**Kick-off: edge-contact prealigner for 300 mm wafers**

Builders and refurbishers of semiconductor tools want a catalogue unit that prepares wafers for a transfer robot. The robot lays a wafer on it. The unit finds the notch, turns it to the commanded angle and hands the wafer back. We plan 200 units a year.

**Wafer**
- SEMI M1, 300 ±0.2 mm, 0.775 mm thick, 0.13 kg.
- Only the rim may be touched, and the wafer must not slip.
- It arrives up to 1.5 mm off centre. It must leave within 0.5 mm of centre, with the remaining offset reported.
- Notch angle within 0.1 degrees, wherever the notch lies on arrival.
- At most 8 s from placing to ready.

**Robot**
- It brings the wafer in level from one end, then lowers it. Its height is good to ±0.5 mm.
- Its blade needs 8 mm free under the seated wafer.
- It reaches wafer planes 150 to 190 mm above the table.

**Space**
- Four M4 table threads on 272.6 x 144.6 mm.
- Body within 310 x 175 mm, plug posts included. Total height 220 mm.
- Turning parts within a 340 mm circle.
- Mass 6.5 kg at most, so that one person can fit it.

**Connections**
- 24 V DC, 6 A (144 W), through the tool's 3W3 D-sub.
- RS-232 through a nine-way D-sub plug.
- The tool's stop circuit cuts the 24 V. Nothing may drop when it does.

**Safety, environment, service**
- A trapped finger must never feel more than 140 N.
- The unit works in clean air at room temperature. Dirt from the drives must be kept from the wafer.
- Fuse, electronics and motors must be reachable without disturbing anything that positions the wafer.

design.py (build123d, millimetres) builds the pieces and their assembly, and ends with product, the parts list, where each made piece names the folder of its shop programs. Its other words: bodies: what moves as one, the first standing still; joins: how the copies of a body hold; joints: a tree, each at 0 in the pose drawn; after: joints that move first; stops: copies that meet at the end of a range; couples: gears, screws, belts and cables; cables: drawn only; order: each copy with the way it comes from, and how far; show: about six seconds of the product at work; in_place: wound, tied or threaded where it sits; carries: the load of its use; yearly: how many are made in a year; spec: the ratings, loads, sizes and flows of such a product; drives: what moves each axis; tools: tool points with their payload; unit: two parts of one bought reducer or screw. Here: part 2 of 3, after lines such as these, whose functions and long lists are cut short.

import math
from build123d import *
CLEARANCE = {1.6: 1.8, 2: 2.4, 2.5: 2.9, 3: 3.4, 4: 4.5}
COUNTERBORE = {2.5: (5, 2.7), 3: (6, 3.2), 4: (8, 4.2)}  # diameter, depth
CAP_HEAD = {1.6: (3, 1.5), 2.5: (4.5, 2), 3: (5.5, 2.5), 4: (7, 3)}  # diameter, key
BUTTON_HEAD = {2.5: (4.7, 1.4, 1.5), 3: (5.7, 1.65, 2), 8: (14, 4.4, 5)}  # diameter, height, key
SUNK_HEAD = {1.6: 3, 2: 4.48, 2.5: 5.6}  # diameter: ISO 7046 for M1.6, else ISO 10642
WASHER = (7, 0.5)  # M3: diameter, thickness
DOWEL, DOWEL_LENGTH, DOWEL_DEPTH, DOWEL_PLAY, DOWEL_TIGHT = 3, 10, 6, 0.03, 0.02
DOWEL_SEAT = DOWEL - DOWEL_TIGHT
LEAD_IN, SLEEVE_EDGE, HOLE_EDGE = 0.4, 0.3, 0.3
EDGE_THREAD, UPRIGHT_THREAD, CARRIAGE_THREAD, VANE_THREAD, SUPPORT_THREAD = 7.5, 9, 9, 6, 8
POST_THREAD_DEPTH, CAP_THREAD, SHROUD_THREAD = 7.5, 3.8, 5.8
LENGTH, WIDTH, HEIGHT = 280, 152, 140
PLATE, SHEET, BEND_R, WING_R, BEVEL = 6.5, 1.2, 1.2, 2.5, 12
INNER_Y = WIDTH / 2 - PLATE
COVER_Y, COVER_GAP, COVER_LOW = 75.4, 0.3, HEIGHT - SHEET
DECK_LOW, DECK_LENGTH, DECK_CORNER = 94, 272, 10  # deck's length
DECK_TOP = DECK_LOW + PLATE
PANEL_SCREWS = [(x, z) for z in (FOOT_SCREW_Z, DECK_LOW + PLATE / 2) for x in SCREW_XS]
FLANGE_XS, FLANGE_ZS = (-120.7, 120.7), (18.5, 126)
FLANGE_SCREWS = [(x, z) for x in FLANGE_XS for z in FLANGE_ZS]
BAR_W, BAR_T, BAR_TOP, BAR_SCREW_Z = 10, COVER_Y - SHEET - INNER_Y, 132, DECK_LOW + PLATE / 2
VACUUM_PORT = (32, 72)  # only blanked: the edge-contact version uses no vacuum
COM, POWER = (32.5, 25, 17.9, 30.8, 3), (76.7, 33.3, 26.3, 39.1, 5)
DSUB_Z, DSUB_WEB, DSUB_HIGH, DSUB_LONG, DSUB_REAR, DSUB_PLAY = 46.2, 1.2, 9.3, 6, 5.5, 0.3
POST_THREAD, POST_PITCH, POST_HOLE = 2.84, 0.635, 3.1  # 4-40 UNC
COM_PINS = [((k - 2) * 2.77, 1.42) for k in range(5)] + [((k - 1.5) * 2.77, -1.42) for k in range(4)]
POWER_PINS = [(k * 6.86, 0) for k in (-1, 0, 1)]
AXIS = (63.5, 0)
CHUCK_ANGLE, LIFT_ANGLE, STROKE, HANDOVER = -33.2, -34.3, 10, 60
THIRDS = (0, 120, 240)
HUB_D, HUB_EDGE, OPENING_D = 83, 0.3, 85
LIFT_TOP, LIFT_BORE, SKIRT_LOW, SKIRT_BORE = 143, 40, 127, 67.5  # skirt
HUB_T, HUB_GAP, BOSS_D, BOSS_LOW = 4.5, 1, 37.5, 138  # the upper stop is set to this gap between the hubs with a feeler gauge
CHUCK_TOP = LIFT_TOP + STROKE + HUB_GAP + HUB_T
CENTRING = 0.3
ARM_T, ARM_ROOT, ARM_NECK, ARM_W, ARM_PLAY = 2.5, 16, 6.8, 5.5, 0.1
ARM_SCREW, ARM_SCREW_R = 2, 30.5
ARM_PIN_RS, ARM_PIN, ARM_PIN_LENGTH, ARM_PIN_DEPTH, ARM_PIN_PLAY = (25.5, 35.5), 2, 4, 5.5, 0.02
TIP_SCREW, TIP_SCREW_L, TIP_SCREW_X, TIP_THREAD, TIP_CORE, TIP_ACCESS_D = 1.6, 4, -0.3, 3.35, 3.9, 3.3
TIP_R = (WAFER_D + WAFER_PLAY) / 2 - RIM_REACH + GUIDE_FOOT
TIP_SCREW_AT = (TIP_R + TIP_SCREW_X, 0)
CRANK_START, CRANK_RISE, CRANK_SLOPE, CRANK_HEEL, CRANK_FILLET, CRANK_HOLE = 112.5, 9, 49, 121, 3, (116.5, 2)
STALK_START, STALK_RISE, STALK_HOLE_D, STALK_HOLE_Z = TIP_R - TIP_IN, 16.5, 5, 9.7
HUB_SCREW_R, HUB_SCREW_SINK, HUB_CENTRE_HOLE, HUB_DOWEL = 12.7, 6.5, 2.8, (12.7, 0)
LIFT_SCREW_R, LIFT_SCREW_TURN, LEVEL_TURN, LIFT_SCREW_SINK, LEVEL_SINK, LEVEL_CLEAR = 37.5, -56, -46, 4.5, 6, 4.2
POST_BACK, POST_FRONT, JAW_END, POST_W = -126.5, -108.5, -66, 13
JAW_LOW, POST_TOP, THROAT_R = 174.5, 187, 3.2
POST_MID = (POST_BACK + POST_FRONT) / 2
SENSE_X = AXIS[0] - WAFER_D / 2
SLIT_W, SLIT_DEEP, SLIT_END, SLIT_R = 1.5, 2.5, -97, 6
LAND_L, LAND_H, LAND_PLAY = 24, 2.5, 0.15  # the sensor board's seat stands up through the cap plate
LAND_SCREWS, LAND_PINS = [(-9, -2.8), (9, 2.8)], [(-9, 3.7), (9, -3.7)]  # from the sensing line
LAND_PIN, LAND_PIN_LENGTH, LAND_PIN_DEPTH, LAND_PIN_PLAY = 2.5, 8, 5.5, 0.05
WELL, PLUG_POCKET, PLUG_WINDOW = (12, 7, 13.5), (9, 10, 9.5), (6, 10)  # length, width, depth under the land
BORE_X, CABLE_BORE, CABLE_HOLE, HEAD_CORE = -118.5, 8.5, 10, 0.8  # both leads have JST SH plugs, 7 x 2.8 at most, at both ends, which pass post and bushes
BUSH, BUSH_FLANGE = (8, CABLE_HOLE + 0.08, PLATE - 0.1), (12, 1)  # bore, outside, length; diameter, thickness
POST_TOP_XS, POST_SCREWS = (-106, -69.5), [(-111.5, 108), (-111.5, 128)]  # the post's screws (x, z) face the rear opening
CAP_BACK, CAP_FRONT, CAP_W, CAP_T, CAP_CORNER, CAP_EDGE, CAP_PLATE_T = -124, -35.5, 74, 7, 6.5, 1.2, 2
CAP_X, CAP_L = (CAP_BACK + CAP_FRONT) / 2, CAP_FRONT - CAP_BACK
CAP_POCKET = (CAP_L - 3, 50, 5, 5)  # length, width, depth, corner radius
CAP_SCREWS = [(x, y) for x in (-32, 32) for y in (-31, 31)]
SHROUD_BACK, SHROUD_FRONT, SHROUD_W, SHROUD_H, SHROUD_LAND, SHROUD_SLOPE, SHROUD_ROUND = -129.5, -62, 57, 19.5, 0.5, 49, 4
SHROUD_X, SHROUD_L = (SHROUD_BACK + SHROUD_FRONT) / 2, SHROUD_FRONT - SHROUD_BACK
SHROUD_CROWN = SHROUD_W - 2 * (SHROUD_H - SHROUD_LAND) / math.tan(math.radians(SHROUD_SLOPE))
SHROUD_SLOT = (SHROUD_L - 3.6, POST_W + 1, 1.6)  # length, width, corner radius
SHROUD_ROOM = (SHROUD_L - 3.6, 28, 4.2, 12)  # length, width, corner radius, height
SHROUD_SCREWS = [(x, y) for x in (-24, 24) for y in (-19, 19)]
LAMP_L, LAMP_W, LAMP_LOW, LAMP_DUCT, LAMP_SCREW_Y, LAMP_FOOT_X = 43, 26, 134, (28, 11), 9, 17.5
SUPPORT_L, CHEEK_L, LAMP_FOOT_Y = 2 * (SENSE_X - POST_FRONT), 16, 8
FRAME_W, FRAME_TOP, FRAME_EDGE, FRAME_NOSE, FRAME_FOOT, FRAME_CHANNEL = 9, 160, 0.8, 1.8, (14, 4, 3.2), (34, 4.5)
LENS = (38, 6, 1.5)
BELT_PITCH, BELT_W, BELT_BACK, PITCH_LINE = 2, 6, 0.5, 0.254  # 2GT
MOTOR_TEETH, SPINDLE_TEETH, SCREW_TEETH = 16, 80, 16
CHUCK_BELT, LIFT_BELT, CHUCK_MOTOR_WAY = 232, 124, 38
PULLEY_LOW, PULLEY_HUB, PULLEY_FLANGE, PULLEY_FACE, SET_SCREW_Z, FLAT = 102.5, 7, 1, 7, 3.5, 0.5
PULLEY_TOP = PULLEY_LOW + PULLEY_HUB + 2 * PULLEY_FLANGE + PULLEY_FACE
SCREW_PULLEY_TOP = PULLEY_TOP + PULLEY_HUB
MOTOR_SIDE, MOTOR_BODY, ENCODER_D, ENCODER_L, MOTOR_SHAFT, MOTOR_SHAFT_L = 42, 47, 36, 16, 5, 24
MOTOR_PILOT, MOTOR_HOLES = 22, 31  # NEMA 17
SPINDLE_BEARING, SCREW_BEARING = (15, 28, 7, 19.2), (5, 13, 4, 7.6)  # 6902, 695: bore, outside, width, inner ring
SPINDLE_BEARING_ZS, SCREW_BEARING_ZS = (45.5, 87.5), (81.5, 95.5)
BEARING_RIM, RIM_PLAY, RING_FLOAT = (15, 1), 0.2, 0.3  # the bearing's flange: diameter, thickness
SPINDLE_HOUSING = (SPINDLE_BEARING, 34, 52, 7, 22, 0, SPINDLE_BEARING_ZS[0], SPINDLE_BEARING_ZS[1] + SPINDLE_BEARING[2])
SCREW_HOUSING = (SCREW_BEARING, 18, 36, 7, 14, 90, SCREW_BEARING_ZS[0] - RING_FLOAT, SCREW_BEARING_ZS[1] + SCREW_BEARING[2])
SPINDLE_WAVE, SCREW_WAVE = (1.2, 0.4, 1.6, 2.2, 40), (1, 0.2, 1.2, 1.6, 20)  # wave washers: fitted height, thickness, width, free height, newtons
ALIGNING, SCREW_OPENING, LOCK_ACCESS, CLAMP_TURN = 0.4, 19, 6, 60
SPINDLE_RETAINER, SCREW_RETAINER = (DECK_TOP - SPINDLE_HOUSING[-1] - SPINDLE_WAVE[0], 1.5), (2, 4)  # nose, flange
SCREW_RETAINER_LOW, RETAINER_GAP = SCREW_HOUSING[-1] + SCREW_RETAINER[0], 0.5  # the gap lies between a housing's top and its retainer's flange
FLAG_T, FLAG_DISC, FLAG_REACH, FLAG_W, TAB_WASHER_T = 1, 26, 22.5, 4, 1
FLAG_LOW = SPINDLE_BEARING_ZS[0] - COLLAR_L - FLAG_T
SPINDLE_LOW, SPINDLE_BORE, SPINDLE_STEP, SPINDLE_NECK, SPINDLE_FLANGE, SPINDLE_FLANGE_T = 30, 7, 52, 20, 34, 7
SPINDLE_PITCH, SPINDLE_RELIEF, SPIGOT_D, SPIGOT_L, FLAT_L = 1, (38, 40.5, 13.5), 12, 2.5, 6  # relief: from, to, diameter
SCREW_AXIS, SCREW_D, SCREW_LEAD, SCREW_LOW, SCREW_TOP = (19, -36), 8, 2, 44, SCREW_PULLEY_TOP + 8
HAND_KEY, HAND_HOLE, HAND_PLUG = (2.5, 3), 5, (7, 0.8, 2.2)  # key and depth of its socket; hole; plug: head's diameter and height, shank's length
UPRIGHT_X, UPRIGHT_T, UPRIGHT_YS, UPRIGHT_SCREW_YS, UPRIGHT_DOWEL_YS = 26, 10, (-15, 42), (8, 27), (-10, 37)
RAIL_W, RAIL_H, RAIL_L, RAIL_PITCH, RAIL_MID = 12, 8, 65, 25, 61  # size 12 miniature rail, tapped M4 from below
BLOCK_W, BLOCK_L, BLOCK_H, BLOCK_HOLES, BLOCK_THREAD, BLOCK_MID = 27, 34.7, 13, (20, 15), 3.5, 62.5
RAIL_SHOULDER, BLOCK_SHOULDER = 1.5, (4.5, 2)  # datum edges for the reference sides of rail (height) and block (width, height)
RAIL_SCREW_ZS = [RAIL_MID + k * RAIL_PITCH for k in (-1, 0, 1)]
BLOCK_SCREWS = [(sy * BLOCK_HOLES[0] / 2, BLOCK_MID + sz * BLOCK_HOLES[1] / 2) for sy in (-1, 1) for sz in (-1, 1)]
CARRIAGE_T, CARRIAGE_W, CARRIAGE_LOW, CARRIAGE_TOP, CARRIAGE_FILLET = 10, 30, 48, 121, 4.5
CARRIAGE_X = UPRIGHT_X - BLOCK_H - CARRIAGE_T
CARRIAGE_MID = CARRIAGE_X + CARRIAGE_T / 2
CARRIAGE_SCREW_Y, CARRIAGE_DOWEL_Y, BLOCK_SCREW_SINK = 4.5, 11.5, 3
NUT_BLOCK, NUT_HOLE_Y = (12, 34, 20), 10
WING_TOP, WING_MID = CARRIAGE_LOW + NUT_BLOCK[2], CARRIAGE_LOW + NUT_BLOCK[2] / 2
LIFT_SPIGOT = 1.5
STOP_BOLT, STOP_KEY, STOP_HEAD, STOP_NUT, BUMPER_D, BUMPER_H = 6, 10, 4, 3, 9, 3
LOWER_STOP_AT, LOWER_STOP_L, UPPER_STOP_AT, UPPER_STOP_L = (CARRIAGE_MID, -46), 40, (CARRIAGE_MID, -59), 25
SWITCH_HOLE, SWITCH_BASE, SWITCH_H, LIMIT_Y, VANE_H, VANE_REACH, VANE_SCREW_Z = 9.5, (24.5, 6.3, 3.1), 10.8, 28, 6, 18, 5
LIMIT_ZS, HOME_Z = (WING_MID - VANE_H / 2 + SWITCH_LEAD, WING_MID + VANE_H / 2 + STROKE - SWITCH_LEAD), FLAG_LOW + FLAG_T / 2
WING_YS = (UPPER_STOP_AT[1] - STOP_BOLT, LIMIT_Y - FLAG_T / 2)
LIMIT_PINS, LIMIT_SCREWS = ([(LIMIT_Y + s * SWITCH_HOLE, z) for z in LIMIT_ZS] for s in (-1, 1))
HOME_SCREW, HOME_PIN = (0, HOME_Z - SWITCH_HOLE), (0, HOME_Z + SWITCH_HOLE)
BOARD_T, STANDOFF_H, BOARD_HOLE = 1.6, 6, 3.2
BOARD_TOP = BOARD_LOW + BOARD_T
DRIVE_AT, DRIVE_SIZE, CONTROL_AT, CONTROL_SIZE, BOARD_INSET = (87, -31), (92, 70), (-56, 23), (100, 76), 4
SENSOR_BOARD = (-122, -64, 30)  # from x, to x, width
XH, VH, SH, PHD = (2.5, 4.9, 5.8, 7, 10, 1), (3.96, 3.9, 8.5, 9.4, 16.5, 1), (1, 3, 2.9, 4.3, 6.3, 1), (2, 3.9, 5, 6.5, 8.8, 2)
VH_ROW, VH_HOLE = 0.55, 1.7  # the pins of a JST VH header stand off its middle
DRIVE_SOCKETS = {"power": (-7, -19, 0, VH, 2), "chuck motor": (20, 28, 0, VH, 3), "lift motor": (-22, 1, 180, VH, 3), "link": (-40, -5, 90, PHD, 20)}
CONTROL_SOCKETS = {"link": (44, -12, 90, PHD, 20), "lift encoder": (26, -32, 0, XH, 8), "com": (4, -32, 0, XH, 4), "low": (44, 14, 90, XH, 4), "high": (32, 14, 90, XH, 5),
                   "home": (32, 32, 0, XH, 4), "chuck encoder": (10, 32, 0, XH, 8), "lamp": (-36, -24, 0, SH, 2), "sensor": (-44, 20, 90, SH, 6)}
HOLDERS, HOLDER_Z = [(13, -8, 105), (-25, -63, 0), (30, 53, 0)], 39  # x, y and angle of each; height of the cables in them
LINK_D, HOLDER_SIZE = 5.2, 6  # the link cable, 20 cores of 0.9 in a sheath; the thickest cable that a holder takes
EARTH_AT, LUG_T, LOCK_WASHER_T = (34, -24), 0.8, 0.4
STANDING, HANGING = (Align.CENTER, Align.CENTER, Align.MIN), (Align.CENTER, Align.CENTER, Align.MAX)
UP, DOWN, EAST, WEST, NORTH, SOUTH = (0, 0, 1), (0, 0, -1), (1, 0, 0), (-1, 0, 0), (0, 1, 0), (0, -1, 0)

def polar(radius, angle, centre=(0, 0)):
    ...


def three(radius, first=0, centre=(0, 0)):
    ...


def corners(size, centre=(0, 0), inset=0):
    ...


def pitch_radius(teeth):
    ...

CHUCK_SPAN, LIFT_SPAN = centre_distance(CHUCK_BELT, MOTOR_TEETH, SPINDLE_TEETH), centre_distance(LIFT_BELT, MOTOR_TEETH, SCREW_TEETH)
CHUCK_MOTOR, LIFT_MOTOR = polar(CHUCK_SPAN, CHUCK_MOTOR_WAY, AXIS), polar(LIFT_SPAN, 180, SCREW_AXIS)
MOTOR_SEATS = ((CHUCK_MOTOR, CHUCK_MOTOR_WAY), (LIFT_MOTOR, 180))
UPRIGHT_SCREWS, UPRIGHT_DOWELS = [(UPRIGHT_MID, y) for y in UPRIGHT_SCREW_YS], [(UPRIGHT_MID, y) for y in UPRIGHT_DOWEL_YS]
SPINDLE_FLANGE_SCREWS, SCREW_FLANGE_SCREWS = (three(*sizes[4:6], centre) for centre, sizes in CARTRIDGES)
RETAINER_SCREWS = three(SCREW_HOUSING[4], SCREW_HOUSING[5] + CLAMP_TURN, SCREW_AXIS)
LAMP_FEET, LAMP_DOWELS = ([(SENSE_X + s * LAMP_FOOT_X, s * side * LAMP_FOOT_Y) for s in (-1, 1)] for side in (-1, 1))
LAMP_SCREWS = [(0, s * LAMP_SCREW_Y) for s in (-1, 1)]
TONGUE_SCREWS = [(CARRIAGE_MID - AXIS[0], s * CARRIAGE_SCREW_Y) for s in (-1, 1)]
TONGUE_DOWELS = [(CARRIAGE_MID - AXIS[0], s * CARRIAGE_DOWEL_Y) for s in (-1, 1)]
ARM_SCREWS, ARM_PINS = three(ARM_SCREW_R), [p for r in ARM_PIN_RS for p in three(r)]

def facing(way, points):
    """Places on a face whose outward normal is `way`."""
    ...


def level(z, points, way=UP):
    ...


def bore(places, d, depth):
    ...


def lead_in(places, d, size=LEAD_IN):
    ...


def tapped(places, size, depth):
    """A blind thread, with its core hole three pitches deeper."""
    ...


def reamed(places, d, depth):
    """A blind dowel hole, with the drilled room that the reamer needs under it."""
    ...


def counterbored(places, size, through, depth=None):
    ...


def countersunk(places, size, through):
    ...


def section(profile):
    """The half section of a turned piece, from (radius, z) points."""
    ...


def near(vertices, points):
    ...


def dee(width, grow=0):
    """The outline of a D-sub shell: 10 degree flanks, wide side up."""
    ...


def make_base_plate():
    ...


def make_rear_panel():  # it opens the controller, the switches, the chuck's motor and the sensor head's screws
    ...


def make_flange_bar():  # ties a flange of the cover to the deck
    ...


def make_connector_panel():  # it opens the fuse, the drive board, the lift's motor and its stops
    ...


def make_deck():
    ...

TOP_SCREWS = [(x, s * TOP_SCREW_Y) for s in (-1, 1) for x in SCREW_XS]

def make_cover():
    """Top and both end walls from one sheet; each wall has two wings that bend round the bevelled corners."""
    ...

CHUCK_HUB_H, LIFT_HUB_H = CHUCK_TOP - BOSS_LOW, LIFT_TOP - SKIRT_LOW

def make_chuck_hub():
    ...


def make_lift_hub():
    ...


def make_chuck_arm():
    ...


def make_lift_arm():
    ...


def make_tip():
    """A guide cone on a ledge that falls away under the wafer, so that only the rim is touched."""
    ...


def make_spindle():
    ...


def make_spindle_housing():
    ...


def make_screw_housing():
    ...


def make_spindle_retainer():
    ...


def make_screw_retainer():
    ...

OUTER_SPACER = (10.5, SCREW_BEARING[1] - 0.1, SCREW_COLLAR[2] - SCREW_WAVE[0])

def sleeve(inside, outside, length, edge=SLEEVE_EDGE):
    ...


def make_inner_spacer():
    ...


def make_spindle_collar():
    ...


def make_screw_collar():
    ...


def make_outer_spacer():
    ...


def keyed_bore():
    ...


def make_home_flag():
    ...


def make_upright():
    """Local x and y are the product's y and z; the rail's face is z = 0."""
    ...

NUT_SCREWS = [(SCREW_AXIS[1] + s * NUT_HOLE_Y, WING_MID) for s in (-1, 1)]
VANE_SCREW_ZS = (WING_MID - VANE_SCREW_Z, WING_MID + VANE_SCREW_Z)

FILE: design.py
def make_carriage():
    """Local x and y are the product's y and z; the face on the rail's block is z = CARRIAGE_T."""
    half = CARRIAGE_W / 2
    with BuildPart() as carriage:
        with BuildSketch() as outline:
            Polygon((WING_YS[0], CARRIAGE_LOW), (WING_YS[1], CARRIAGE_LOW), (WING_YS[1], WING_TOP), (half, WING_TOP), (half, CARRIAGE_TOP),
                    (-half, CARRIAGE_TOP), (-half, WING_TOP), (WING_YS[0], WING_TOP), align=None)
            fillet(near(outline.vertices(), [(half, WING_TOP), (-half, WING_TOP)]), CARRIAGE_FILLET)
        extrude(amount=CARRIAGE_T)
        with Locations((-BLOCK_W / 2, CARRIAGE_LOW, CARRIAGE_T)):  # the block is pushed against this shoulder
            Box(BLOCK_SHOULDER[0], NUT_BLOCK[2], BLOCK_SHOULDER[1], align=(Align.MAX, Align.MIN, Align.MIN))
        counterbored(level(0, BLOCK_SCREWS, DOWN), 3, CARRIAGE_T, BLOCK_SCREW_SINK)
        counterbored(level(0, NUT_SCREWS, DOWN), 4, CARRIAGE_T)
        tapped(facing(NORTH, [(y, CARRIAGE_TOP, CARRIAGE_T / 2) for _, y in TONGUE_SCREWS]), 3, CARRIAGE_THREAD)
        bore(facing(NORTH, [(y, CARRIAGE_TOP, CARRIAGE_T / 2) for _, y in TONGUE_DOWELS]), DOWEL_SEAT, DOWEL_DEPTH)
        tapped(facing(EAST, [(WING_YS[1], z, CARRIAGE_T / 2) for z in VANE_SCREW_ZS]), 2.5, VANE_THREAD)
    return carriage.part


LIFT_PLATE_T = SKIRT_LOW - CARRIAGE_TOP
LIFT_PLATE_SCREWS = three(LIFT_SCREW_R, LIFT_ANGLE + LIFT_SCREW_TURN)


def make_lift_plate():
    with BuildPart() as plate:
        with BuildSketch() as outline:
            Circle(HUB_D / 2)
            Rectangle(AXIS[0] - CARRIAGE_X, CARRIAGE_W, align=(Align.MAX, Align.CENTER))
            fillet([v for v in outline.vertices() if -HUB_D / 2 < v.X < 0], 8)
        extrude(amount=LIFT_PLATE_T)
        Cylinder(SKIRT_BORE / 2 - CENTRING, LIFT_PLATE_T + LIFT_SPIGOT, align=STANDING)
        bore(level(LIFT_PLATE_T + LIFT_SPIGOT, [(0, 0)]), LIFT_BORE + 16, LIFT_PLATE_T + LIFT_SPIGOT)
        bore(level(LIFT_PLATE_T, LIFT_PLATE_SCREWS), 3, LIFT_PLATE_T)
        counterbored(level(LIFT_PLATE_T, TONGUE_SCREWS), 3, LIFT_PLATE_T)
        bore(level(LIFT_PLATE_T, TONGUE_DOWELS), DOWEL + DOWEL_PLAY, LIFT_PLATE_T)
    return plate.part


def make_limit_flag():
    with BuildPart() as flag:
        with BuildSketch():
            RectangleRounded(CARRIAGE_T - 1, NUT_BLOCK[2] - 1, 1)
            Rectangle(VANE_REACH - CARRIAGE_T / 2, VANE_H, align=(Align.MIN, Align.CENTER))
            with Locations((0, -VANE_SCREW_Z), (0, VANE_SCREW_Z)):
                Circle(CLEARANCE[2.5] / 2, mode=Mode.SUBTRACT)
        extrude(amount=FLAG_T)
    return flag.part


# ================================================================ sensor head
POST_H, LAND_X = POST_TOP - DECK_TOP, SENSE_X - POST_MID
LAND_TOP = POST_H + LAND_H


def post_side():
    """An inverted L, as high as the land, with a lead-in at its toe."""
    back, front, end, jaw = POST_BACK - POST_MID, POST_FRONT - POST_MID, JAW_END - POST_MID, JAW_LOW - DECK_TOP
    with BuildSketch(Plane.XZ, mode=Mode.PRIVATE) as side:
        Polygon((back, 0), (front, 0), (front, jaw), (end, jaw), (end, LAND_TOP), (back, LAND_TOP), align=None)
        fillet(near(side.vertices(), [(front, jaw)]), THROAT_R)
        chamfer(near(side.vertices(), [(front, 0)]), 2 * LEAD_IN)
    return side.sketch


def make_sensor_post():
    """Its origin is the middle of the foot."""
    jaw = JAW_LOW - DECK_TOP
    with BuildPart() as post:
        extrude(post_side(), amount=POST_W / 2, both=True)
        with BuildSketch(Plane.XY.offset(POST_H)):  # seat of the cap plate
            Rectangle(LENGTH, POST_W)
            with Locations((LAND_X, 0)):
                Rectangle(LAND_L, POST_W, mode=Mode.SUBTRACT)
        extrude(amount=LAND_H, mode=Mode.SUBTRACT)
        with BuildSketch(Plane.XZ):  # the slit that the line sensor looks through
            with Locations((JAW_END - POST_MID, jaw + SLIT_DEEP - SLIT_R)):
                SlotCenterToCenter(2 * (JAW_END - SLIT_END), 2 * SLIT_R)
        extrude(amount=SLIT_W / 2, both=True, mode=Mode.SUBTRACT)
        for x, (length, width, depth) in ((LAND_X, WELL), (BORE_X - POST_MID, PLUG_POCKET)):
            with BuildSketch(Plane.XY.offset(LAND_TOP)):
                with Locations((x, 0)):
                    RectangleRounded(length, width, 2.7)
            extrude(amount=-depth, mode=Mode.SUBTRACT)
        bore(level(POST_H, [(BORE_X - POST_MID, 0)]), CABLE_BORE, POST_H)
        tapped(level(POST_H, [(x - POST_MID, 0) for x in POST_TOP_XS]), 2.5, POST_THREAD_DEPTH)
        tapped(level(LAND_TOP, [(LAND_X + x, y) for x, y in LAND_SCREWS]), 2.5, POST_THREAD_DEPTH)
        reamed(level(LAND_TOP, [(LAND_X + x, y) for x, y in LAND_PINS]), LAND_PIN - DOWEL_TIGHT, LAND_PIN_DEPTH)
        tapped(facing(NORTH, [(x - POST_MID, POST_W / 2, z - DECK_TOP) for x, z in POST_SCREWS]), 3, POST_THREAD_DEPTH)
    return post.part


def cap_outline():
    with BuildSketch() as outline:
        Rectangle(CAP_L, CAP_W)
        chamfer(outline.vertices(), CAP_CORNER)
    return outline.sketch


def make_sensor_cap():
    with BuildPart() as cap:
        extrude(cap_outline(), amount=CAP_T)
        chamfer(cap.edges().group_by(Axis.Z)[-1], CAP_EDGE)
        with BuildSketch():
            RectangleRounded(*CAP_POCKET[:2], CAP_POCKET[3])
        extrude(amount=CAP_POCKET[2], mode=Mode.SUBTRACT)
        tapped(level(0, CAP_SCREWS, DOWN), 2, CAP_THREAD)
    return cap.part


def make_cap_plate():
    with BuildPart() as plate:
        with BuildSketch():
            add(cap_outline())
            with Locations((SENSE_X - CAP_X, 0)):
                Rectangle(LAND_L + 2 * LAND_PLAY, POST_W + 2 * LAND_PLAY, mode=Mode.SUBTRACT)
            with Locations((BORE_X - CAP_X, 0)):
                RectangleRounded(*PLUG_WINDOW, 1, mode=Mode.SUBTRACT)
        extrude(amount=CAP_PLATE_T)
        countersunk(level(CAP_PLATE_T, [(x - CAP_X, 0) for x in POST_TOP_XS]), 2.5, CAP_PLATE_T)
        countersunk(level(0, CAP_SCREWS, DOWN), 2, CAP_PLATE_T)
    return plate.part


def make_shroud():
    half, crown = SHROUD_W / 2, SHROUD_CROWN / 2
    with BuildPart() as shroud:
        with BuildSketch(Plane.YZ) as end:
            Polygon((-half, 0), (half, 0), (half, SHROUD_LAND), (crown, SHROUD_H), (-crown, SHROUD_H), (-half, SHROUD_LAND), align=None)
            fillet(end.vertices().group_by(Axis.Y)[-1], SHROUD_ROUND)
        extrude(amount=SHROUD_L / 2, both=True)
        with BuildSketch():
            RectangleRounded(*SHROUD_ROOM[:3])
        extrude(amount=SHROUD_ROOM[3], mode=Mode.SUBTRACT)
        with BuildSketch():
            RectangleRounded(*SHROUD_SLOT)
        extrude(amount=SHROUD_H, mode=Mode.SUBTRACT)
        tapped(level(0, SHROUD_SCREWS, DOWN), 3, SHROUD_THREAD)
    return shroud.part


SUPPORT_H, FRAME_LOW = LAMP_LOW - DECK_TOP, LAMP_LOW + BOARD_T
FRAME_H = FRAME_TOP - FRAME_LOW


def make_lamp_support():  # it is dowelled to the deck, and holds the sensor post in the corner between its end and its cheek
    with BuildPart() as support:
        with BuildSketch():
            Rectangle(SUPPORT_L, LAMP_W)
            with Locations((-SUPPORT_L / 2, POST_W / 2)):
                Rectangle(CHEEK_L, (LAMP_W - POST_W) / 2, align=(Align.MAX, Align.MIN))
            SlotOverall(*LAMP_DUCT, mode=Mode.SUBTRACT)
        extrude(amount=SUPPORT_H)
        tapped(level(SUPPORT_H, LAMP_SCREWS), 3, SUPPORT_THREAD)
        tapped(level(0, [(x - SENSE_X, y) for x, y in LAMP_FEET], DOWN), 3, SUPPORT_THREAD)
        reamed(level(0, [(x - SENSE_X, y) for x, y in LAMP_DOWELS], DOWN), DOWEL_SEAT, DOWEL_DEPTH)
        bore(facing(NORTH, [(x - SENSE_X, LAMP_W / 2, z - DECK_TOP) for x, z in POST_SCREWS]), CLEARANCE[3], (LAMP_W - POST_W) / 2)
    return support.part


def make_window_frame():
    with BuildPart() as frame:
        Box(LAMP_L, FRAME_W, FRAME_H, align=STANDING)
        chamfer(frame.edges().group_by(Axis.Z)[-1], FRAME_EDGE)
        with BuildSketch(Plane.XZ):  # the nose slopes toward the chuck
            Polygon((LAMP_L / 2 - FRAME_NOSE, FRAME_H), (LAMP_L / 2, FRAME_H - FRAME_NOSE), (LAMP_L / 2, FRAME_H), align=None)
        extrude(amount=FRAME_W, both=True, mode=Mode.SUBTRACT)
        with BuildSketch() as foot:
            RectangleRounded(FRAME_FOOT[0], LAMP_W, FRAME_FOOT[2])
            Rectangle(LAMP_L, FRAME_W)
            fillet(near(foot.vertices(), corners((FRAME_FOOT[0], FRAME_W))), FRAME_FOOT[2])
        extrude(amount=FRAME_FOOT[1])
        with BuildSketch():
            SlotOverall(*FRAME_CHANNEL)
        extrude(amount=FRAME_H, mode=Mode.SUBTRACT)
        with BuildSketch(Plane.XY.offset(FRAME_H)):
            SlotOverall(LENS[0] + 0.2, LENS[1] + 0.2)
        extrude(amount=-LENS[2], mode=Mode.SUBTRACT)
        bore(level(FRAME_FOOT[1], LAMP_SCREWS), CLEARANCE[3], FRAME_FOOT[1])
    return frame.part


# ================================================================ bare boards
def bare_board(size, holes, d=BOARD_HOLE):
    with BuildPart() as board:
        with BuildSketch():
            Rectangle(*size)
            with Locations(*holes):
                Circle(d / 2, mode=Mode.SUBTRACT)
        extrude(amount=BOARD_T)
    return board.part


SENSOR_X, SENSOR_SIZE = (SENSOR_BOARD[0] + SENSOR_BOARD[1]) / 2, (SENSOR_BOARD[1] - SENSOR_BOARD[0], SENSOR_BOARD[2])
SENSOR_HOLES, SENSOR_PINS = ([(SENSE_X - SENSOR_X + x, y) for x, y in places] for places in (LAND_SCREWS, LAND_PINS))


def make_drive_board():
    with BuildPart() as board:
        add(bare_board(DRIVE_SIZE, corners(DRIVE_SIZE, inset=BOARD_INSET)))
        for x, y, angle, series, ways in DRIVE_SOCKETS.values():
            if series == VH:
                pins = [((k - (ways - 1) / 2) * VH[0], VH_ROW) for k in range(ways)]
                bore([on((x, y), BOARD_T, angle) * Pos(*pin) for pin in pins], VH_HOLE, BOARD_T)
    return board.part


def make_controller_board():
    return bare_board(CONTROL_SIZE, corners(CONTROL_SIZE, inset=BOARD_INSET))


def make_lamp_board():
    return bare_board((LAMP_L, LAMP_W), LAMP_SCREWS)


def make_sensor_board():
    with BuildPart() as board:
        add(bare_board(SENSOR_SIZE, SENSOR_HOLES, 2.7))
        bore(level(BOARD_T, SENSOR_PINS), LAND_PIN + LAND_PIN_PLAY, BOARD_T)
    return board.part


# ================================================================ bought parts
def hex_socket(top, key, depth):
    with BuildSketch(Plane.XY.offset(top)) as socket:
        RegularPolygon(key / 2, 6, major_radius=False)
    extrude(socket.sketch, amount=-depth, mode=Mode.SUBTRACT)


def shank(size, length):
    return [(0, -length), (0.38 * size, -length), (size / 2, 0.12 * size - length)]


def make_cap_screw(size, length):
    d, key = CAP_HEAD[size]
    with BuildPart() as screw:
        revolve(section([*shank(size, length), (size / 2, 0), (d / 2, 0), (d / 2, 0.9 * size), (d / 2 - 0.08 * size, size), (0, size)]), Axis.Z)
        hex_socket(size, key, 0.55 * size)
    return screw.part


def make_washer_screw(length):
    """An M3 cap screw with its captive washer; z = 0 is the washer's underside."""
    with BuildPart() as screw:
        add(Pos(0, 0, WASHER[1]) * make_cap_screw(3, length))
        Cylinder(WASHER[0] / 2, WASHER[1], align=STANDING)
    return screw.part


def make_button_screw(size, length):
    d, high, key = BUTTON_HEAD[size]
    with BuildPart() as screw:
        with BuildSketch(Plane.XZ):
            with BuildLine():
                Polyline((0.62 * key, high), (0, high), *shank(size, length), (size / 2, 0), (d / 2, 0), (d / 2, 0.15 * high))
                RadiusArc((d / 2, 0.15 * high), (0.62 * key, high), -0.62 * d)
            make_face()
        revolve(axis=Axis.Z)
        hex_socket(high, key, 0.65 * high)
    return screw.part


def make_sunk_screw(size, length):
    r = SUNK_HEAD[size] / 2
    with BuildPart() as screw:
        revolve(section([*shank(size, length), (size / 2, size / 2 - r), (r, 0), (0, 0)]), Axis.Z)
        hex_socket(0, 0.62 * size, 0.4 * size)
    return screw.part


def make_set_screw(size, length):
    with BuildPart() as screw:
        revolve(section([*shank(size, length), (size / 2, 0), (0, 0)]), Axis.Z)
        hex_socket(0, size / 2, size / 2)
    return screw.part


def make_dowel(d, length):
    with BuildPart() as pin:
        Cylinder(d / 2, length, align=STANDING)
        chamfer(pin.edges().filter_by(GeomType.CIRCLE), d / 10)
    return pin.part


def make_screw_nut():
    with BuildPart() as nut:
        with BuildSketch():
            RegularPolygon(4, 6, major_radius=False)
        extrude(amount=4.7)
        Cone(3.9, 3.6, 6.2, align=STANDING)
        bore(level(6.2, [(0, 0)]), SCREW_BEARING[0], 6.2)
    return nut.part


def stop_bolt(length):
    """z = 0 is the bumper's face, and the shank points to -z."""
    # Bolt and bonded bumper are one solid
    with BuildPart() as bolt:
        Cylinder(BUMPER_D / 2, BUMPER_H, align=HANGING)
        with BuildSketch(Plane.XY.offset(-BUMPER_H)):
            RegularPolygon(STOP_KEY / 2, 6, major_radius=False)
        extrude(amount=-STOP_HEAD)
        revolve(section([*shank(STOP_BOLT, BUMPER_H + STOP_HEAD + length), (STOP_BOLT / 2, -BUMPER_H), (0, -BUMPER_H)]), Axis.Z)
    return bolt.part


def make_lower_stop():
    return stop_bolt(LOWER_STOP_L)


def make_upper_stop():
    return stop_bolt(UPPER_STOP_L)


def make_stop_nut():
    with BuildPart() as nut:
        with BuildSketch():
            RegularPolygon(STOP_KEY / 2, 6, major_radius=False)
            Circle(STOP_BOLT / 2, mode=Mode.SUBTRACT)
        extrude(amount=STOP_NUT)
    return nut.part


def make_lock_nut():
    with BuildPart() as nut:
        with BuildSketch():
            Circle(12.5)
            Circle(SPINDLE_BEARING[0] / 2, mode=Mode.SUBTRACT)
            with PolarLocations(12.5, 4):
                Rectangle(4, 4, mode=Mode.SUBTRACT)
        extrude(amount=5)
    return nut.part


def make_tab_washer():
    """Its inner tab lies in the spindle's keyway, and one outer tab is bent into a slot of the nut."""
    with BuildPart() as washer:
        with BuildSketch():
            Circle(10.5)
            with PolarLocations(12, 11, start_angle=180 / 11):
                Rectangle(4, 3.5)
            with Locations((-14, 0)):
                Rectangle(4.8, 4, mode=Mode.SUBTRACT)
            add(keyed_bore(), mode=Mode.SUBTRACT)
        extrude(amount=TAB_WASHER_T)
        with Locations((-11.1, 0, 0)):
            Box(1, 3.5, 2.4, align=HANGING)
    return washer.part


def make_standoff():
    with BuildPart() as standoff:
        with BuildSketch():
            RegularPolygon(2.5, 6, major_radius=False)
        extrude(amount=STANDOFF_H)
        Cylinder(1.5, 5, align=HANGING)
        bore(level(STANDOFF_H, [(0, 0)]), 3, 4.5)
    return standoff.part


def make_inner_ring(bearing):
    return sleeve(bearing[0], bearing[3], bearing[2])


def make_outer_ring(bearing):  # balls, cage and shields are drawn as part of it
    return sleeve(bearing[3] + 0.5, bearing[1], bearing[2])


def make_flanged_ring(bearing):
    rim, thick = BEARING_RIM
    with BuildPart() as ring:
        add(make_outer_ring(bearing))
        add(Pos(0, 0, bearing[2] - thick) * sleeve(bearing[1] - 2, rim, thick, edge=0))
    return ring.part


def make_wave_washer(bearing, wave):
    """Three waves, as pressed against an outer ring."""
    high, thick, width, *_ = wave
    swing, outside = (high - thick) / 2, bearing[1] / 2 - 0.2
    rims = [Edge.make_spline([(*polar(r, a), swing * (1 + math.cos(math.radians(3 * a)))) for a in range(0, 360, 15)], periodic=True)
            for r in (outside - width, outside)]
    with BuildPart() as washer:
        extrude(Face.make_surface_from_curves(*rims), amount=thick, dir=UP)
    return washer.part


def make_motor():
    """Brushless servo with its encoder; z = 0 is the mounting face."""
    with BuildPart() as motor:
        with BuildSketch() as outline:
            Rectangle(MOTOR_SIDE, MOTOR_SIDE)
            chamfer(outline.vertices(), 4)
        extrude(amount=-MOTOR_BODY)
        Cylinder(ENCODER_D / 2, MOTOR_BODY + ENCODER_L, align=HANGING)
        Cylinder(MOTOR_PILOT / 2, 2, align=STANDING)
        with Locations(*facing(SOUTH, [(0, 2 - MOTOR_SIDE / 2, 5 - MOTOR_BODY)]), *facing(WEST, [(2 - ENCODER_D / 2, 0, -MOTOR_BODY - 9)])):  # lead grommets
            Cylinder(3, 4, align=STANDING)
        bore(level(2, [(0, 0)]), MOTOR_SHAFT + 0.06, MOTOR_BODY)
        bore(level(-8, [(0, 0)]), 21, 30.1)
        bore(level(0, corners((MOTOR_HOLES, MOTOR_HOLES))), 3, 4.5)
    return motor.part


def make_rotor():
    with BuildPart() as rotor:
        with Locations((0, 0, MOTOR_SHAFT_L)):
            Cylinder(MOTOR_SHAFT / 2, MOTOR_SHAFT_L + MOTOR_BODY - 3, align=HANGING)
        with Locations((0, 0, -8.05)):
            Cylinder(10, 30, align=HANGING)
        with Locations((MOTOR_SHAFT / 2, 0, MOTOR_SHAFT_L)):
            Box(2 * FLAT, MOTOR_SHAFT, 18, align=HANGING, mode=Mode.SUBTRACT)
    return rotor.part


def tip_radius(teeth):
    return pitch_radius(teeth) - PITCH_LINE


# teeth, bore, hub, set screw and its length
MOTOR_PULLEY, SPINDLE_PULLEY, SCREW_PULLEY = (MOTOR_TEETH, MOTOR_SHAFT, 13, 3, 4), (SPINDLE_TEETH, SPINDLE_BEARING[0], 28, 4, 6), (SCREW_TEETH, SCREW_BEARING[0], 13, 3, 4)


def make_pulley(teeth, shaft, hub, screw, _):
    r = tip_radius(teeth)
    with BuildPart() as pulley:
        Cylinder(hub / 2, PULLEY_HUB, align=STANDING)
        with Locations((0, 0, PULLEY_HUB), (0, 0, PULLEY_HUB + PULLEY_FLANGE + PULLEY_FACE)):
            Cylinder(r + 1.8, PULLEY_FLANGE, align=STANDING)
        with BuildSketch(Plane.XY.offset(PULLEY_HUB + PULLEY_FLANGE)):
            Circle(r)
            with PolarLocations(r - 0.2, teeth):
                Circle(0.56, mode=Mode.SUBTRACT)
        extrude(amount=PULLEY_FACE)
        bore(level(0, [(0, 0)], DOWN), shaft + 0.02, PULLEY_TOP - PULLEY_LOW)
        lead_in(level(0, [(0, 0)], DOWN) + level(PULLEY_TOP - PULLEY_LOW, [(0, 0)]), shaft)
        bore(facing(EAST, [(hub / 2, 0, SET_SCREW_Z)]), screw, hub / 2)
    return pulley.part


def make_belt(teeth, span):
    """The belt's back, round a large pulley at the origin and a motor pulley at x = span."""
    # Its teeth are left off
    big, small = tip_radius(teeth), tip_radius(MOTOR_TEETH)
    lean = math.degrees(math.acos((big - small) / span))
    with BuildPart() as belt:
        with BuildSketch():
            for more, mode in ((BELT_BACK, Mode.ADD), (0.01, Mode.SUBTRACT)):
                a, b, c, d = polar(big + more, lean), polar(big + more, -lean), polar(small + more, -lean, (span, 0)), polar(small + more, lean, (span, 0))
                with BuildLine():
                    ThreePointArc(a, (-big - more, 0), b)
                    Line(b, c)
                    ThreePointArc(c, (span + small + more, 0), d)
                    Line(d, a)
                make_face(mode=mode)
        extrude(amount=BELT_W)
    return belt.part


def make_lead_screw():
    """Tr8x2 with a machined end: bearing journal, pulley seat with a flat, M5 thread, socket for a key. z = 0 is its shoulder."""
    # The thread is drawn as a plain cylinder
    shoulder = SCREW_BEARING_ZS[0]
    with BuildPart() as screw:
        Cylinder(SCREW_D / 2, shoulder - SCREW_LOW, align=HANGING)
        chamfer(screw.edges().filter_by(GeomType.CIRCLE), LEAD_IN)
        Cylinder(SCREW_BEARING[0] / 2, SCREW_TOP - shoulder, align=STANDING)
        chamfer(screw.edges().filter_by(GeomType.CIRCLE).sort_by(Axis.Z)[-1], LEAD_IN)
        with Locations((SCREW_BEARING[0] / 2, 0, SCREW_PULLEY_TOP - SET_SCREW_Z - shoulder)):
            Box(2 * FLAT, SCREW_D, FLAT_L, mode=Mode.SUBTRACT)
        hex_socket(SCREW_TOP - shoulder, *HAND_KEY)
    return screw.part

def make_lead_nut():
    with BuildPart() as nut:
        Box(*NUT_BLOCK, align=STANDING)
        bore(level(NUT_BLOCK[2], [(0, 0)]), SCREW_D + 0.1, NUT_BLOCK[2])
        bore(facing(WEST, [(-NUT_BLOCK[0] / 2, s * NUT_HOLE_Y, NUT_BLOCK[2] / 2) for s in (-1, 1)]), 4, NUT_BLOCK[0])
    return nut.part


def rail_section(play=0):
    with BuildSketch(Plane.XZ) as sketch:
        Rectangle(RAIL_W + 2 * play, RAIL_H + play, align=(Align.CENTER, Align.MIN))
        with Locations((-RAIL_W / 2, RAIL_H - 2.5), (RAIL_W / 2, RAIL_H - 2.5)):
            Circle(1.2 - play, mode=Mode.SUBTRACT)
    return sketch.sketch


def make_rail():
    with BuildPart() as rail:
        extrude(rail_section(), amount=RAIL_L / 2, both=True)
        bore(level(0, [(0, z - RAIL_MID) for z in RAIL_SCREW_ZS], DOWN), 4, RAIL_H)
    return rail.part


def make_rail_block():
    with BuildPart() as block:
        with Locations((0, 0, BLOCK_H)):
            Box(BLOCK_W, BLOCK_L, 10, align=HANGING)
        extrude(rail_section(0.03), amount=BLOCK_L, both=True, mode=Mode.SUBTRACT)
        bore(level(BLOCK_H, corners(BLOCK_HOLES)), 3, BLOCK_THREAD)
    return block.part


def make_optical_switch():
    with BuildPart() as switch:
        with BuildSketch():
            SlotOverall(*SWITCH_BASE[:2])
        extrude(amount=SWITCH_BASE[2])
        with Locations((-3.8, 0), (3.8, 0)):
            Box(4.4, SWITCH_BASE[1], SWITCH_H, align=STANDING)
        bore(level(SWITCH_BASE[2], [(-SWITCH_HOLE, 0), (SWITCH_HOLE, 0)]), 3.3, SWITCH_BASE[2])
    return switch.part


def make_lens():
    with BuildPart() as lens:
        with BuildSketch():
            SlotOverall(*LENS[:2])
        extrude(amount=LENS[2])
    return lens.part


def insulator_rim(shell):
    """What the two halves of the shell clamp."""
    return extrude(Pos(0, 0, -1) * dee(shell), amount=2, dir=DOWN, mode=Mode.PRIVATE)


def contact_collar(d):
    with BuildPart(mode=Mode.PRIVATE) as collar:
        with Locations((0, 0, -2)):
            Cylinder(d / 2 + 0.3, 1)
    return collar.part


def make_dsub_shell(_, posts, shell, flange, dimples):
    """z = 0 is the flange's front face."""
    with BuildPart() as plug:
        with BuildSketch():
            RectangleRounded(flange, 12.5, 2)
        extrude(amount=-1)
        extrude(dee(shell), amount=DSUB_LONG, dir=UP)
        extrude(dee(shell, 0.5), amount=DSUB_REAR - 1, dir=DOWN)
        extrude(dee(shell, -0.45), amount=DSUB_LONG, both=True, mode=Mode.SUBTRACT)
        add(insulator_rim(shell), mode=Mode.SUBTRACT)
        ears = [(-posts / 2, 0), (posts / 2, 0)]
        with Locations(*ears):  # clinch nuts
            Cylinder(2.3, 3.5, align=HANGING)
        bore(level(0, ears), POST_THREAD, 3.5)
        with Locations(*[((k - (dimples - 1) / 2) * 4, s * DSUB_HIGH / 2, 3.6) for k in range(dimples) for s in (-1, 1)]):  # earthing dimples
            Box(1.6, 0.4, 2, mode=Mode.SUBTRACT)
    return plug.part


def make_dsub_insulator(shell, pins, d):
    collar = contact_collar(d)
    with BuildPart() as insulator:
        extrude(Pos(0, 0, 0.8) * dee(shell, -0.45), amount=DSUB_REAR + 0.8, dir=DOWN)
        add(insulator_rim(shell))
        bore(level(0.8, pins), d, DSUB_REAR + 0.8)
        with Locations(*pins):
            add(collar, mode=Mode.SUBTRACT)
    return insulator.part


def make_contact(d):
    with BuildPart() as pin:
        with Locations((0, 0, DSUB_LONG - 0.6)):
            Cylinder(d / 2, DSUB_LONG + DSUB_REAR + 2.4, align=HANGING)
        fillet(pin.edges().sort_by(Axis.Z)[-1], 0.4 * d)
        add(contact_collar(d))
    return pin.part


def make_jack_post():
    with BuildPart() as post:
        with BuildSketch():
            RegularPolygon(2.38, 6, major_radius=False)
        extrude(amount=5.8)
        Cylinder(2.4, 0.7, align=STANDING)
        Cylinder(POST_THREAD / 2, 5.5, align=HANGING)
        bore(level(5.8, [(0, 0)]), POST_THREAD - 0.5, 4.5)
    return post.part


def make_connector(series, ways):
    """A shrouded JST header with its keyed crimp plug pushed home."""
    # Header and plug are one solid, without their pins
    pitch, more, width, high, mated, rows = series
    length, wall = (ways // rows - 1) * pitch + more, min(0.8, pitch / 2.5)
    with BuildPart() as connector:
        Box(length, width, high, align=STANDING)
        Box(length - 2 * wall, width - 2 * wall, mated, align=STANDING)
        with Locations(*[(s * (length / 2 - 3 * wall), wall - width / 2, 0) for s in (-1, 1)]):  # keys
            Box(wall, 2 * wall, mated, align=STANDING)
        with Locations((0, 0, mated)):
            with GridLocations(pitch, 0.8 * pitch, ways // rows, rows):
                Box(0.6 * pitch, 0.6 * pitch, 1, align=HANGING, mode=Mode.SUBTRACT)
    return connector.part


def make_cable_holder():
    """A post with an M3 stud and a twist-lock eye."""
    eye = HOLDER_Z - PLATE
    with BuildPart() as holder:
        Cylinder(1.5, 5, align=HANGING)
        Cylinder(4, 2, align=STANDING)
        Cylinder(2, eye, align=STANDING)
        with BuildSketch(Plane.YZ):
            with Locations((0, eye)):
                Circle(HOLDER_SIZE / 2 + 1.3)
        extrude(amount=2.2, both=True)
        bore(facing(EAST, [(3, 0, eye)]), HOLDER_SIZE + 0.2, 6)
    return holder.part


def make_cable_bush():
    """z = 0 is the face of its flange that stops under the deck."""
    inside, outside, length = BUSH
    with BuildPart() as bush:
        add(sleeve(inside, outside, length))
        add(Pos(0, 0, -BUSH_FLANGE[1]) * sleeve(inside, *BUSH_FLANGE, edge=0))
    return bush.part


def make_key_plug():
    """z = 0 is the underside of its head."""
    head, high, length = HAND_PLUG
    with BuildPart() as plug:
        Cylinder(head / 2, high, align=STANDING)
        Cylinder(HAND_HOLE / 2 + 0.04, length, align=HANGING)
    return plug.part


def make_earth_lug():
    with BuildPart() as lug:
        with BuildSketch():
            Circle(3.3)
            Rectangle(3.6, 6, align=(Align.CENTER, Align.MIN))
            Circle(1.6, mode=Mode.SUBTRACT)
        extrude(amount=LUG_T)
        with Locations(*facing(NORTH, [(0, 5, 1.8)])):
            Cylinder(1.8, 6, align=STANDING)
    return lug.part


def make_lock_washer():
    with BuildPart() as washer:
        with BuildSketch():
            Circle(3)
            Circle(1.6, mode=Mode.SUBTRACT)
            with PolarLocations(3, 9):
                Rectangle(1.2, 0.6, mode=Mode.SUBTRACT)
        extrude(amount=LOCK_WASHER_T)
    return washer.part


# ================================================================ assembly
def placed(part, places):
    return [place * part for place in places]


def on(centre, z, angle=0):
    return Location((*centre, z), (0, 0, angle))


def socket_places(ways, series=XH):
    return [on((cx + x, cy + y), BOARD_TOP, angle) for (cx, cy), table in ((DRIVE_AT, DRIVE_SOCKETS), (CONTROL_AT, CONTROL_SOCKETS))
            for x, y, angle, kind, n in table.values() if (kind, n) == (series, ways)]


def set_screw_place(hub, pulley):
    return hub * facing(EAST, [(pulley[1] / 2 - FLAT + pulley[4], 0, SET_SCREW_Z)])[0]


FRONT = Location(Plane((0, -INNER_Y, 0), x_dir=EAST, z_dir=SOUTH))
REAR = Location(Plane((0, INNER_Y, 0), x_dir=WEST, z_dir=NORTH))
CHUCK, LIFT = on(AXIS, CHUCK_TOP, CHUCK_ANGLE), on(AXIS, LIFT_TOP, LIFT_ANGLE)
CHUCK_ARMS, LIFT_ARMS = [CHUCK * Rot(0, 0, a) for a in THIRDS], [LIFT * Rot(0, 0, a) for a in THIRDS]
COM_FACE, POWER_FACE = (FRONT * Pos(plug[0], DSUB_Z, PLATE - DSUB_WEB) for plug in (COM, POWER))
MOTOR_HUBS = [on(CHUCK_MOTOR, PULLEY_LOW, CHUCK_MOTOR_WAY), on(LIFT_MOTOR, PULLEY_LOW, 180)]
SPINDLE_HUB, SCREW_HUB = on(AXIS, PULLEY_LOW, CHUCK_ANGLE), on(SCREW_AXIS, SCREW_PULLEY_TOP, -90) * Rot(180, 0, 0)
BELT_LOW = PULLEY_LOW + PULLEY_HUB + PULLEY_FLANGE + (PULLEY_FACE - BELT_W) / 2
CAP_LOW, SENSOR_LOW = POST_TOP + CAP_PLATE_T, POST_TOP + LAND_H
UPRIGHT_BACK = UPRIGHT_X + UPRIGHT_T


def rail_face(y, z):
    return Location(Plane((UPRIGHT_X, y, z), x_dir=SOUTH, z_dir=WEST))


def at_x(x, points, way):
    return facing(way, [(x, y, z) for y, z in points])


if __name__ == "__main__":
    m3x10, button, dowel, switch = make_cap_screw(3, 10), make_button_screw(3, 6), make_dowel(DOWEL, DOWEL_LENGTH), make_optical_switch()
    assembly = Compound(children=[
        Location((0, 0, 0)) * make_base_plate(),  # Base plate-1
        FRONT * make_connector_panel(),  # Connector panel-1
        REAR * make_rear_panel(),  # Rear panel-1
        Location((0, 0, DECK_LOW)) * make_deck(),  # Deck-1
        *placed(make_flange_bar(), [side * Pos(x, 0) for side in (FRONT, REAR) for x in FLANGE_XS]),  # Flange bar
        *placed(make_sunk_screw(2.5, 10), [side * Pos(x, BAR_SCREW_Z, BAR_T) for side in (FRONT, REAR) for x in FLANGE_XS]),  # Bar screw
        Location((0, 0, 0)) * make_cover(),  # Cover-1
        on(SCREW_AXIS, HEIGHT) * make_key_plug(),  # Key plug-1
        *placed(make_cap_screw(2.5, 10), [side * p for side in (FRONT, REAR) for p in level(PLATE - COUNTERBORE[2.5][1], PANEL_SCREWS)]),  # Panel screw
        *placed(button, level(HEIGHT, TOP_SCREWS) + [side * p for side in (FRONT, REAR) for p in level(COVER_Y - INNER_Y, FLANGE_SCREWS)]),  # Cover screw
        FRONT * Pos(*VACUUM_PORT, PLATE) * make_button_screw(8, 10),  # Vacuum plug-1
        COM_FACE * make_dsub_shell(*COM),  # Serial shell-1
        COM_FACE * make_dsub_insulator(COM[2], COM_PINS, 1),  # Serial insulator-1
        *placed(make_contact(1), [COM_FACE * Pos(*p) for p in COM_PINS]),  # Serial pin
        POWER_FACE * make_dsub_shell(*POWER),  # Power shell-1
        POWER_FACE * make_dsub_insulator(POWER[2], POWER_PINS, 3.6),  # Power insulator-1
        *placed(make_contact(3.6), [POWER_FACE * Pos(*p) for p in POWER_PINS]),  # Power pin
        *placed(make_jack_post(), [face * Pos(s * plug[1] / 2, 0, DSUB_WEB) for face, plug in ((COM_FACE, COM), (POWER_FACE, POWER)) for s in (-1, 1)]),  # Jack post

        CHUCK * make_chuck_hub(),  # Chuck hub-1
        *placed(make_chuck_arm(), CHUCK_ARMS),  # Chuck arm
        LIFT * make_lift_hub(),  # Lift hub-1
        *placed(make_lift_arm(), LIFT_ARMS),  # Lift arm
        *placed(make_tip(), [arm * Pos(TIP_R, 0, CRANK_RISE) for arm in CHUCK_ARMS] + [arm * Pos(TIP_R, 0, STALK_RISE) for arm in LIFT_ARMS]),  # Tip
        *placed(make_sunk_screw(TIP_SCREW, TIP_SCREW_L), [arm * level(CRANK_RISE - ARM_T, [TIP_SCREW_AT], DOWN)[0] for arm in CHUCK_ARMS]),  # Chuck tip screw
        *placed(make_cap_screw(TIP_SCREW, TIP_SCREW_L), [arm * level(STALK_RISE - ARM_T, [TIP_SCREW_AT], DOWN)[0] for arm in LIFT_ARMS]),  # Lift tip screw
        *placed(make_dowel(ARM_PIN, ARM_PIN_LENGTH), [arm * Pos(r, 0, -0.4 - ARM_PIN_LENGTH) for arm in CHUCK_ARMS + LIFT_ARMS for r in ARM_PIN_RS]),  # Arm dowel
        *placed(make_sunk_screw(ARM_SCREW, 4), [hub * p for hub in (CHUCK, LIFT) for p in level(-HUB_T, ARM_SCREWS, DOWN)]),  # Arm screw
        *placed(make_cap_screw(3, 20), [CHUCK * p for p in level(-HUB_SCREW_SINK, three(HUB_SCREW_R, 60))]),  # Chuck screw
        CHUCK * Pos(*HUB_DOWEL, -CHUCK_HUB_H - DOWEL_DEPTH) * dowel,  # Chuck dowel-1
        *placed(make_cap_screw(3, 16), [LIFT * p for p in level(-LIFT_SCREW_SINK, three(LIFT_SCREW_R, LIFT_SCREW_TURN))]),  # Lift hub screw
        *placed(make_set_screw(4, 10), [LIFT * p for p in level(10 - LIFT_HUB_H, three(LIFT_SCREW_R, LEVEL_TURN))]),  # Levelling screw

        on(AXIS, SPINDLE_LOW, CHUCK_ANGLE) * make_spindle(),  # Spindle-1
        on(AXIS, DECK_LOW, SPINDLE_HOUSING[5]) * make_spindle_housing(),  # Spindle housing-1
        on(AXIS, DECK_TOP, SPINDLE_HOUSING[5]) * make_spindle_retainer(),  # Spindle retainer-1
        *placed(make_outer_ring(SPINDLE_BEARING), [on(AXIS, z) for z in SPINDLE_BEARING_ZS]),  # Spindle bearing outer
        *placed(make_inner_ring(SPINDLE_BEARING), [on(AXIS, z) for z in SPINDLE_BEARING_ZS]),  # Spindle bearing inner
        level(SPINDLE_BEARING_ZS[1], [AXIS], DOWN)[0] * make_inner_spacer(),  # Inner spacer-1
        on(AXIS, SPINDLE_HOUSING[-1]) * make_wave_washer(SPINDLE_BEARING, SPINDLE_WAVE),  # Spindle wave washer-1
        *placed(make_spindle_collar(), [on(AXIS, FLAG_LOW + FLAG_T), *level(PULLEY_LOW, [AXIS], DOWN)]),  # Spindle collar
        on(AXIS, FLAG_LOW, CHUCK_ANGLE) * make_home_flag(),  # Home flag-1
        on(AXIS, FLAG_LOW - TAB_WASHER_T, CHUCK_ANGLE) * make_tab_washer(),  # Tab washer-1
        on(AXIS, FLAG_LOW - TAB_WASHER_T - 5, CHUCK_ANGLE) * make_lock_nut(),  # Lock nut-1
        SPINDLE_HUB * make_pulley(*SPINDLE_PULLEY),  # Spindle pulley-1
        set_screw_place(SPINDLE_HUB, SPINDLE_PULLEY) * make_set_screw(*SPINDLE_PULLEY[3:]),  # Spindle set screw-1
        on(AXIS, BELT_LOW, CHUCK_MOTOR_WAY) * make_belt(SPINDLE_TEETH, CHUCK_SPAN),  # Chuck belt-1
        *placed(make_cap_screw(3, 14), level(DECK_TOP + SPINDLE_RETAINER[1], SPINDLE_FLANGE_SCREWS)),  # Housing screw

        *placed(make_motor(), [on(CHUCK_MOTOR, DECK_LOW), on(LIFT_MOTOR, DECK_LOW, 180)]),  # Motor
        *placed(make_rotor(), [hub * Pos(0, 0, DECK_LOW - PULLEY_LOW) for hub in MOTOR_HUBS]),  # Rotor
        *placed(make_pulley(*MOTOR_PULLEY), MOTOR_HUBS),  # Motor pulley
        *placed(make_set_screw(*MOTOR_PULLEY[3:]), [set_screw_place(hub, MOTOR_PULLEY) for hub in MOTOR_HUBS]),  # Motor set screw
        *placed(make_washer_screw(10), [p for centre, _ in MOTOR_SEATS for p in level(DECK_TOP, corners((MOTOR_HOLES, MOTOR_HOLES), centre))]),  # Motor screw

        on(SCREW_AXIS, DECK_LOW, SCREW_HOUSING[5]) * make_screw_housing(),  # Screw housing-1
        *placed(m3x10, level(DECK_TOP - COUNTERBORE[3][1], SCREW_FLANGE_SCREWS)),  # Cartridge screw
        on(SCREW_AXIS, SCREW_RETAINER_LOW, SCREW_HOUSING[5] + CLAMP_TURN) * make_screw_retainer(),  # Screw retainer-1
        *placed(make_cap_screw(3, 16), level(SCREW_RETAINER_LOW + SCREW_RETAINER[1], RETAINER_SCREWS)),  # Retainer screw
        on(SCREW_AXIS, SCREW_BEARING_ZS[0]) * make_outer_ring(SCREW_BEARING),  # Screw bearing outer-1
        on(SCREW_AXIS, SCREW_BEARING_ZS[0]) * make_inner_ring(SCREW_BEARING),  # Screw bearing inner-1
        on(SCREW_AXIS, SCREW_BEARING_ZS[1]) * make_flanged_ring(SCREW_BEARING),  # Flanged bearing outer-1
        on(SCREW_AXIS, SCREW_BEARING_ZS[1]) * make_inner_ring(SCREW_BEARING),  # Flanged bearing inner-1
        on(SCREW_AXIS, SCREW_BEARING_ZS[0] + SCREW_BEARING[2]) * make_wave_washer(SCREW_BEARING, SCREW_WAVE),  # Screw wave washer-1
        on(SCREW_AXIS, SCREW_BEARING_ZS[1] - OUTER_SPACER[2]) * make_outer_spacer(),  # Outer spacer-1
        on(SCREW_AXIS, SCREW_BEARING_ZS[0], -90) * make_lead_screw(),  # Lead screw-1
        on(SCREW_AXIS, CARRIAGE_LOW) * make_lead_nut(),  # Lead nut-1
        *placed(make_screw_collar(), [on(SCREW_AXIS, z + SCREW_BEARING[2]) for z in SCREW_BEARING_ZS]),  # Screw collar
        SCREW_HUB * make_pulley(*SCREW_PULLEY),  # Screw pulley-1
        set_screw_place(SCREW_HUB, SCREW_PULLEY) * make_set_screw(*SCREW_PULLEY[3:]),  # Screw set screw-1
        on(SCREW_AXIS, SCREW_PULLEY_TOP) * make_screw_nut(),  # Screw nut-1
        on(SCREW_AXIS, BELT_LOW, 180) * make_belt(SCREW_TEETH, LIFT_SPAN),  # Lift belt-1

        Location(Plane.YZ.offset(UPRIGHT_X)) * make_upright(),  # Upright-1
        *placed(make_cap_screw(4, 14), level(DECK_TOP, UPRIGHT_SCREWS)),  # Upright top screw
        *placed(make_cap_screw(4, 10), level(COUNTERBORE[4][1], UPRIGHT_SCREWS, DOWN)),  # Upright foot screw
        *placed(dowel, level(DECK_LOW - DOWEL_DEPTH, UPRIGHT_DOWELS) + level(PLATE + DOWEL_DEPTH, UPRIGHT_DOWELS, DOWN)),  # Upright dowel
        rail_face(0, RAIL_MID) * make_rail(),  # Rail-1
        rail_face(0, BLOCK_MID) * make_rail_block(),  # Rail block-1
        *placed(make_cap_screw(4, 12), at_x(UPRIGHT_BACK - COUNTERBORE[4][1], [(0, z) for z in RAIL_SCREW_ZS], EAST)),  # Rail screw
        Location(Plane.YZ.offset(CARRIAGE_X)) * make_carriage(),  # Carriage-1
        *placed(m3x10, at_x(CARRIAGE_X + BLOCK_SCREW_SINK, BLOCK_SCREWS, WEST)),  # Block screw
        *placed(make_cap_screw(4, 16), at_x(CARRIAGE_X + COUNTERBORE[4][1], NUT_SCREWS, WEST)),  # Nut screw
        on(AXIS, CARRIAGE_TOP) * make_lift_plate(),  # Lift plate-1
        *placed(m3x10, [on(AXIS, 0) * p for p in level(SKIRT_LOW - COUNTERBORE[3][1], TONGUE_SCREWS)]),  # Lift plate screw
        *placed(dowel, [on(AXIS, 0) * p for p in level(CARRIAGE_TOP - DOWEL_DEPTH, TONGUE_DOWELS)]),  # Carriage dowel
        Location(Plane((CARRIAGE_MID, WING_YS[1], WING_MID), x_dir=EAST, z_dir=NORTH)) * make_limit_flag(),  # Limit flag-1
        *placed(make_button_screw(2.5, 6), facing(NORTH, [(CARRIAGE_MID, WING_YS[1] + FLAG_T, z) for z in VANE_SCREW_ZS])),  # Flag screw
        on(LOWER_STOP_AT, CARRIAGE_LOW) * make_lower_stop(),  # Lower stop-1
        level(WING_TOP + STROKE, [UPPER_STOP_AT], DOWN)[0] * make_upper_stop(),  # Upper stop-1
        *placed(make_stop_nut(), [on(LOWER_STOP_AT, PLATE), on(UPPER_STOP_AT, DECK_TOP)]),  # Stop nut
        *placed(switch, [rail_face(LIMIT_Y, z) for z in LIMIT_ZS] + [Location(Plane((UPRIGHT_BACK, 0, HOME_Z), x_dir=UP, z_dir=EAST))]),  # Optical switch
        *placed(make_cap_screw(3, 8), at_x(UPRIGHT_X - SWITCH_BASE[2], LIMIT_SCREWS, WEST) + at_x(UPRIGHT_BACK + SWITCH_BASE[2], [HOME_SCREW], EAST)),  # Switch screw
        *placed(dowel, at_x(UPRIGHT_X + DOWEL_DEPTH, LIMIT_PINS, WEST) + at_x(UPRIGHT_BACK - DOWEL_DEPTH, [HOME_PIN], EAST)),  # Switch dowel

        Location((POST_MID, 0, DECK_TOP)) * make_sensor_post(),  # Sensor post-1
        *placed(make_cap_screw(3, 12), facing(NORTH, [(x, LAMP_W / 2, z) for x, z in POST_SCREWS])),  # Post screw
        Location((CAP_X, 0, POST_TOP)) * make_cap_plate(),  # Cap plate-1
        Location((CAP_X, 0, CAP_LOW)) * make_sensor_cap(),  # Sensor cap-1
        *placed(make_sunk_screw(2, 5), [Pos(CAP_X, 0) * p for p in level(POST_TOP, CAP_SCREWS, DOWN)]),  # Cap screw
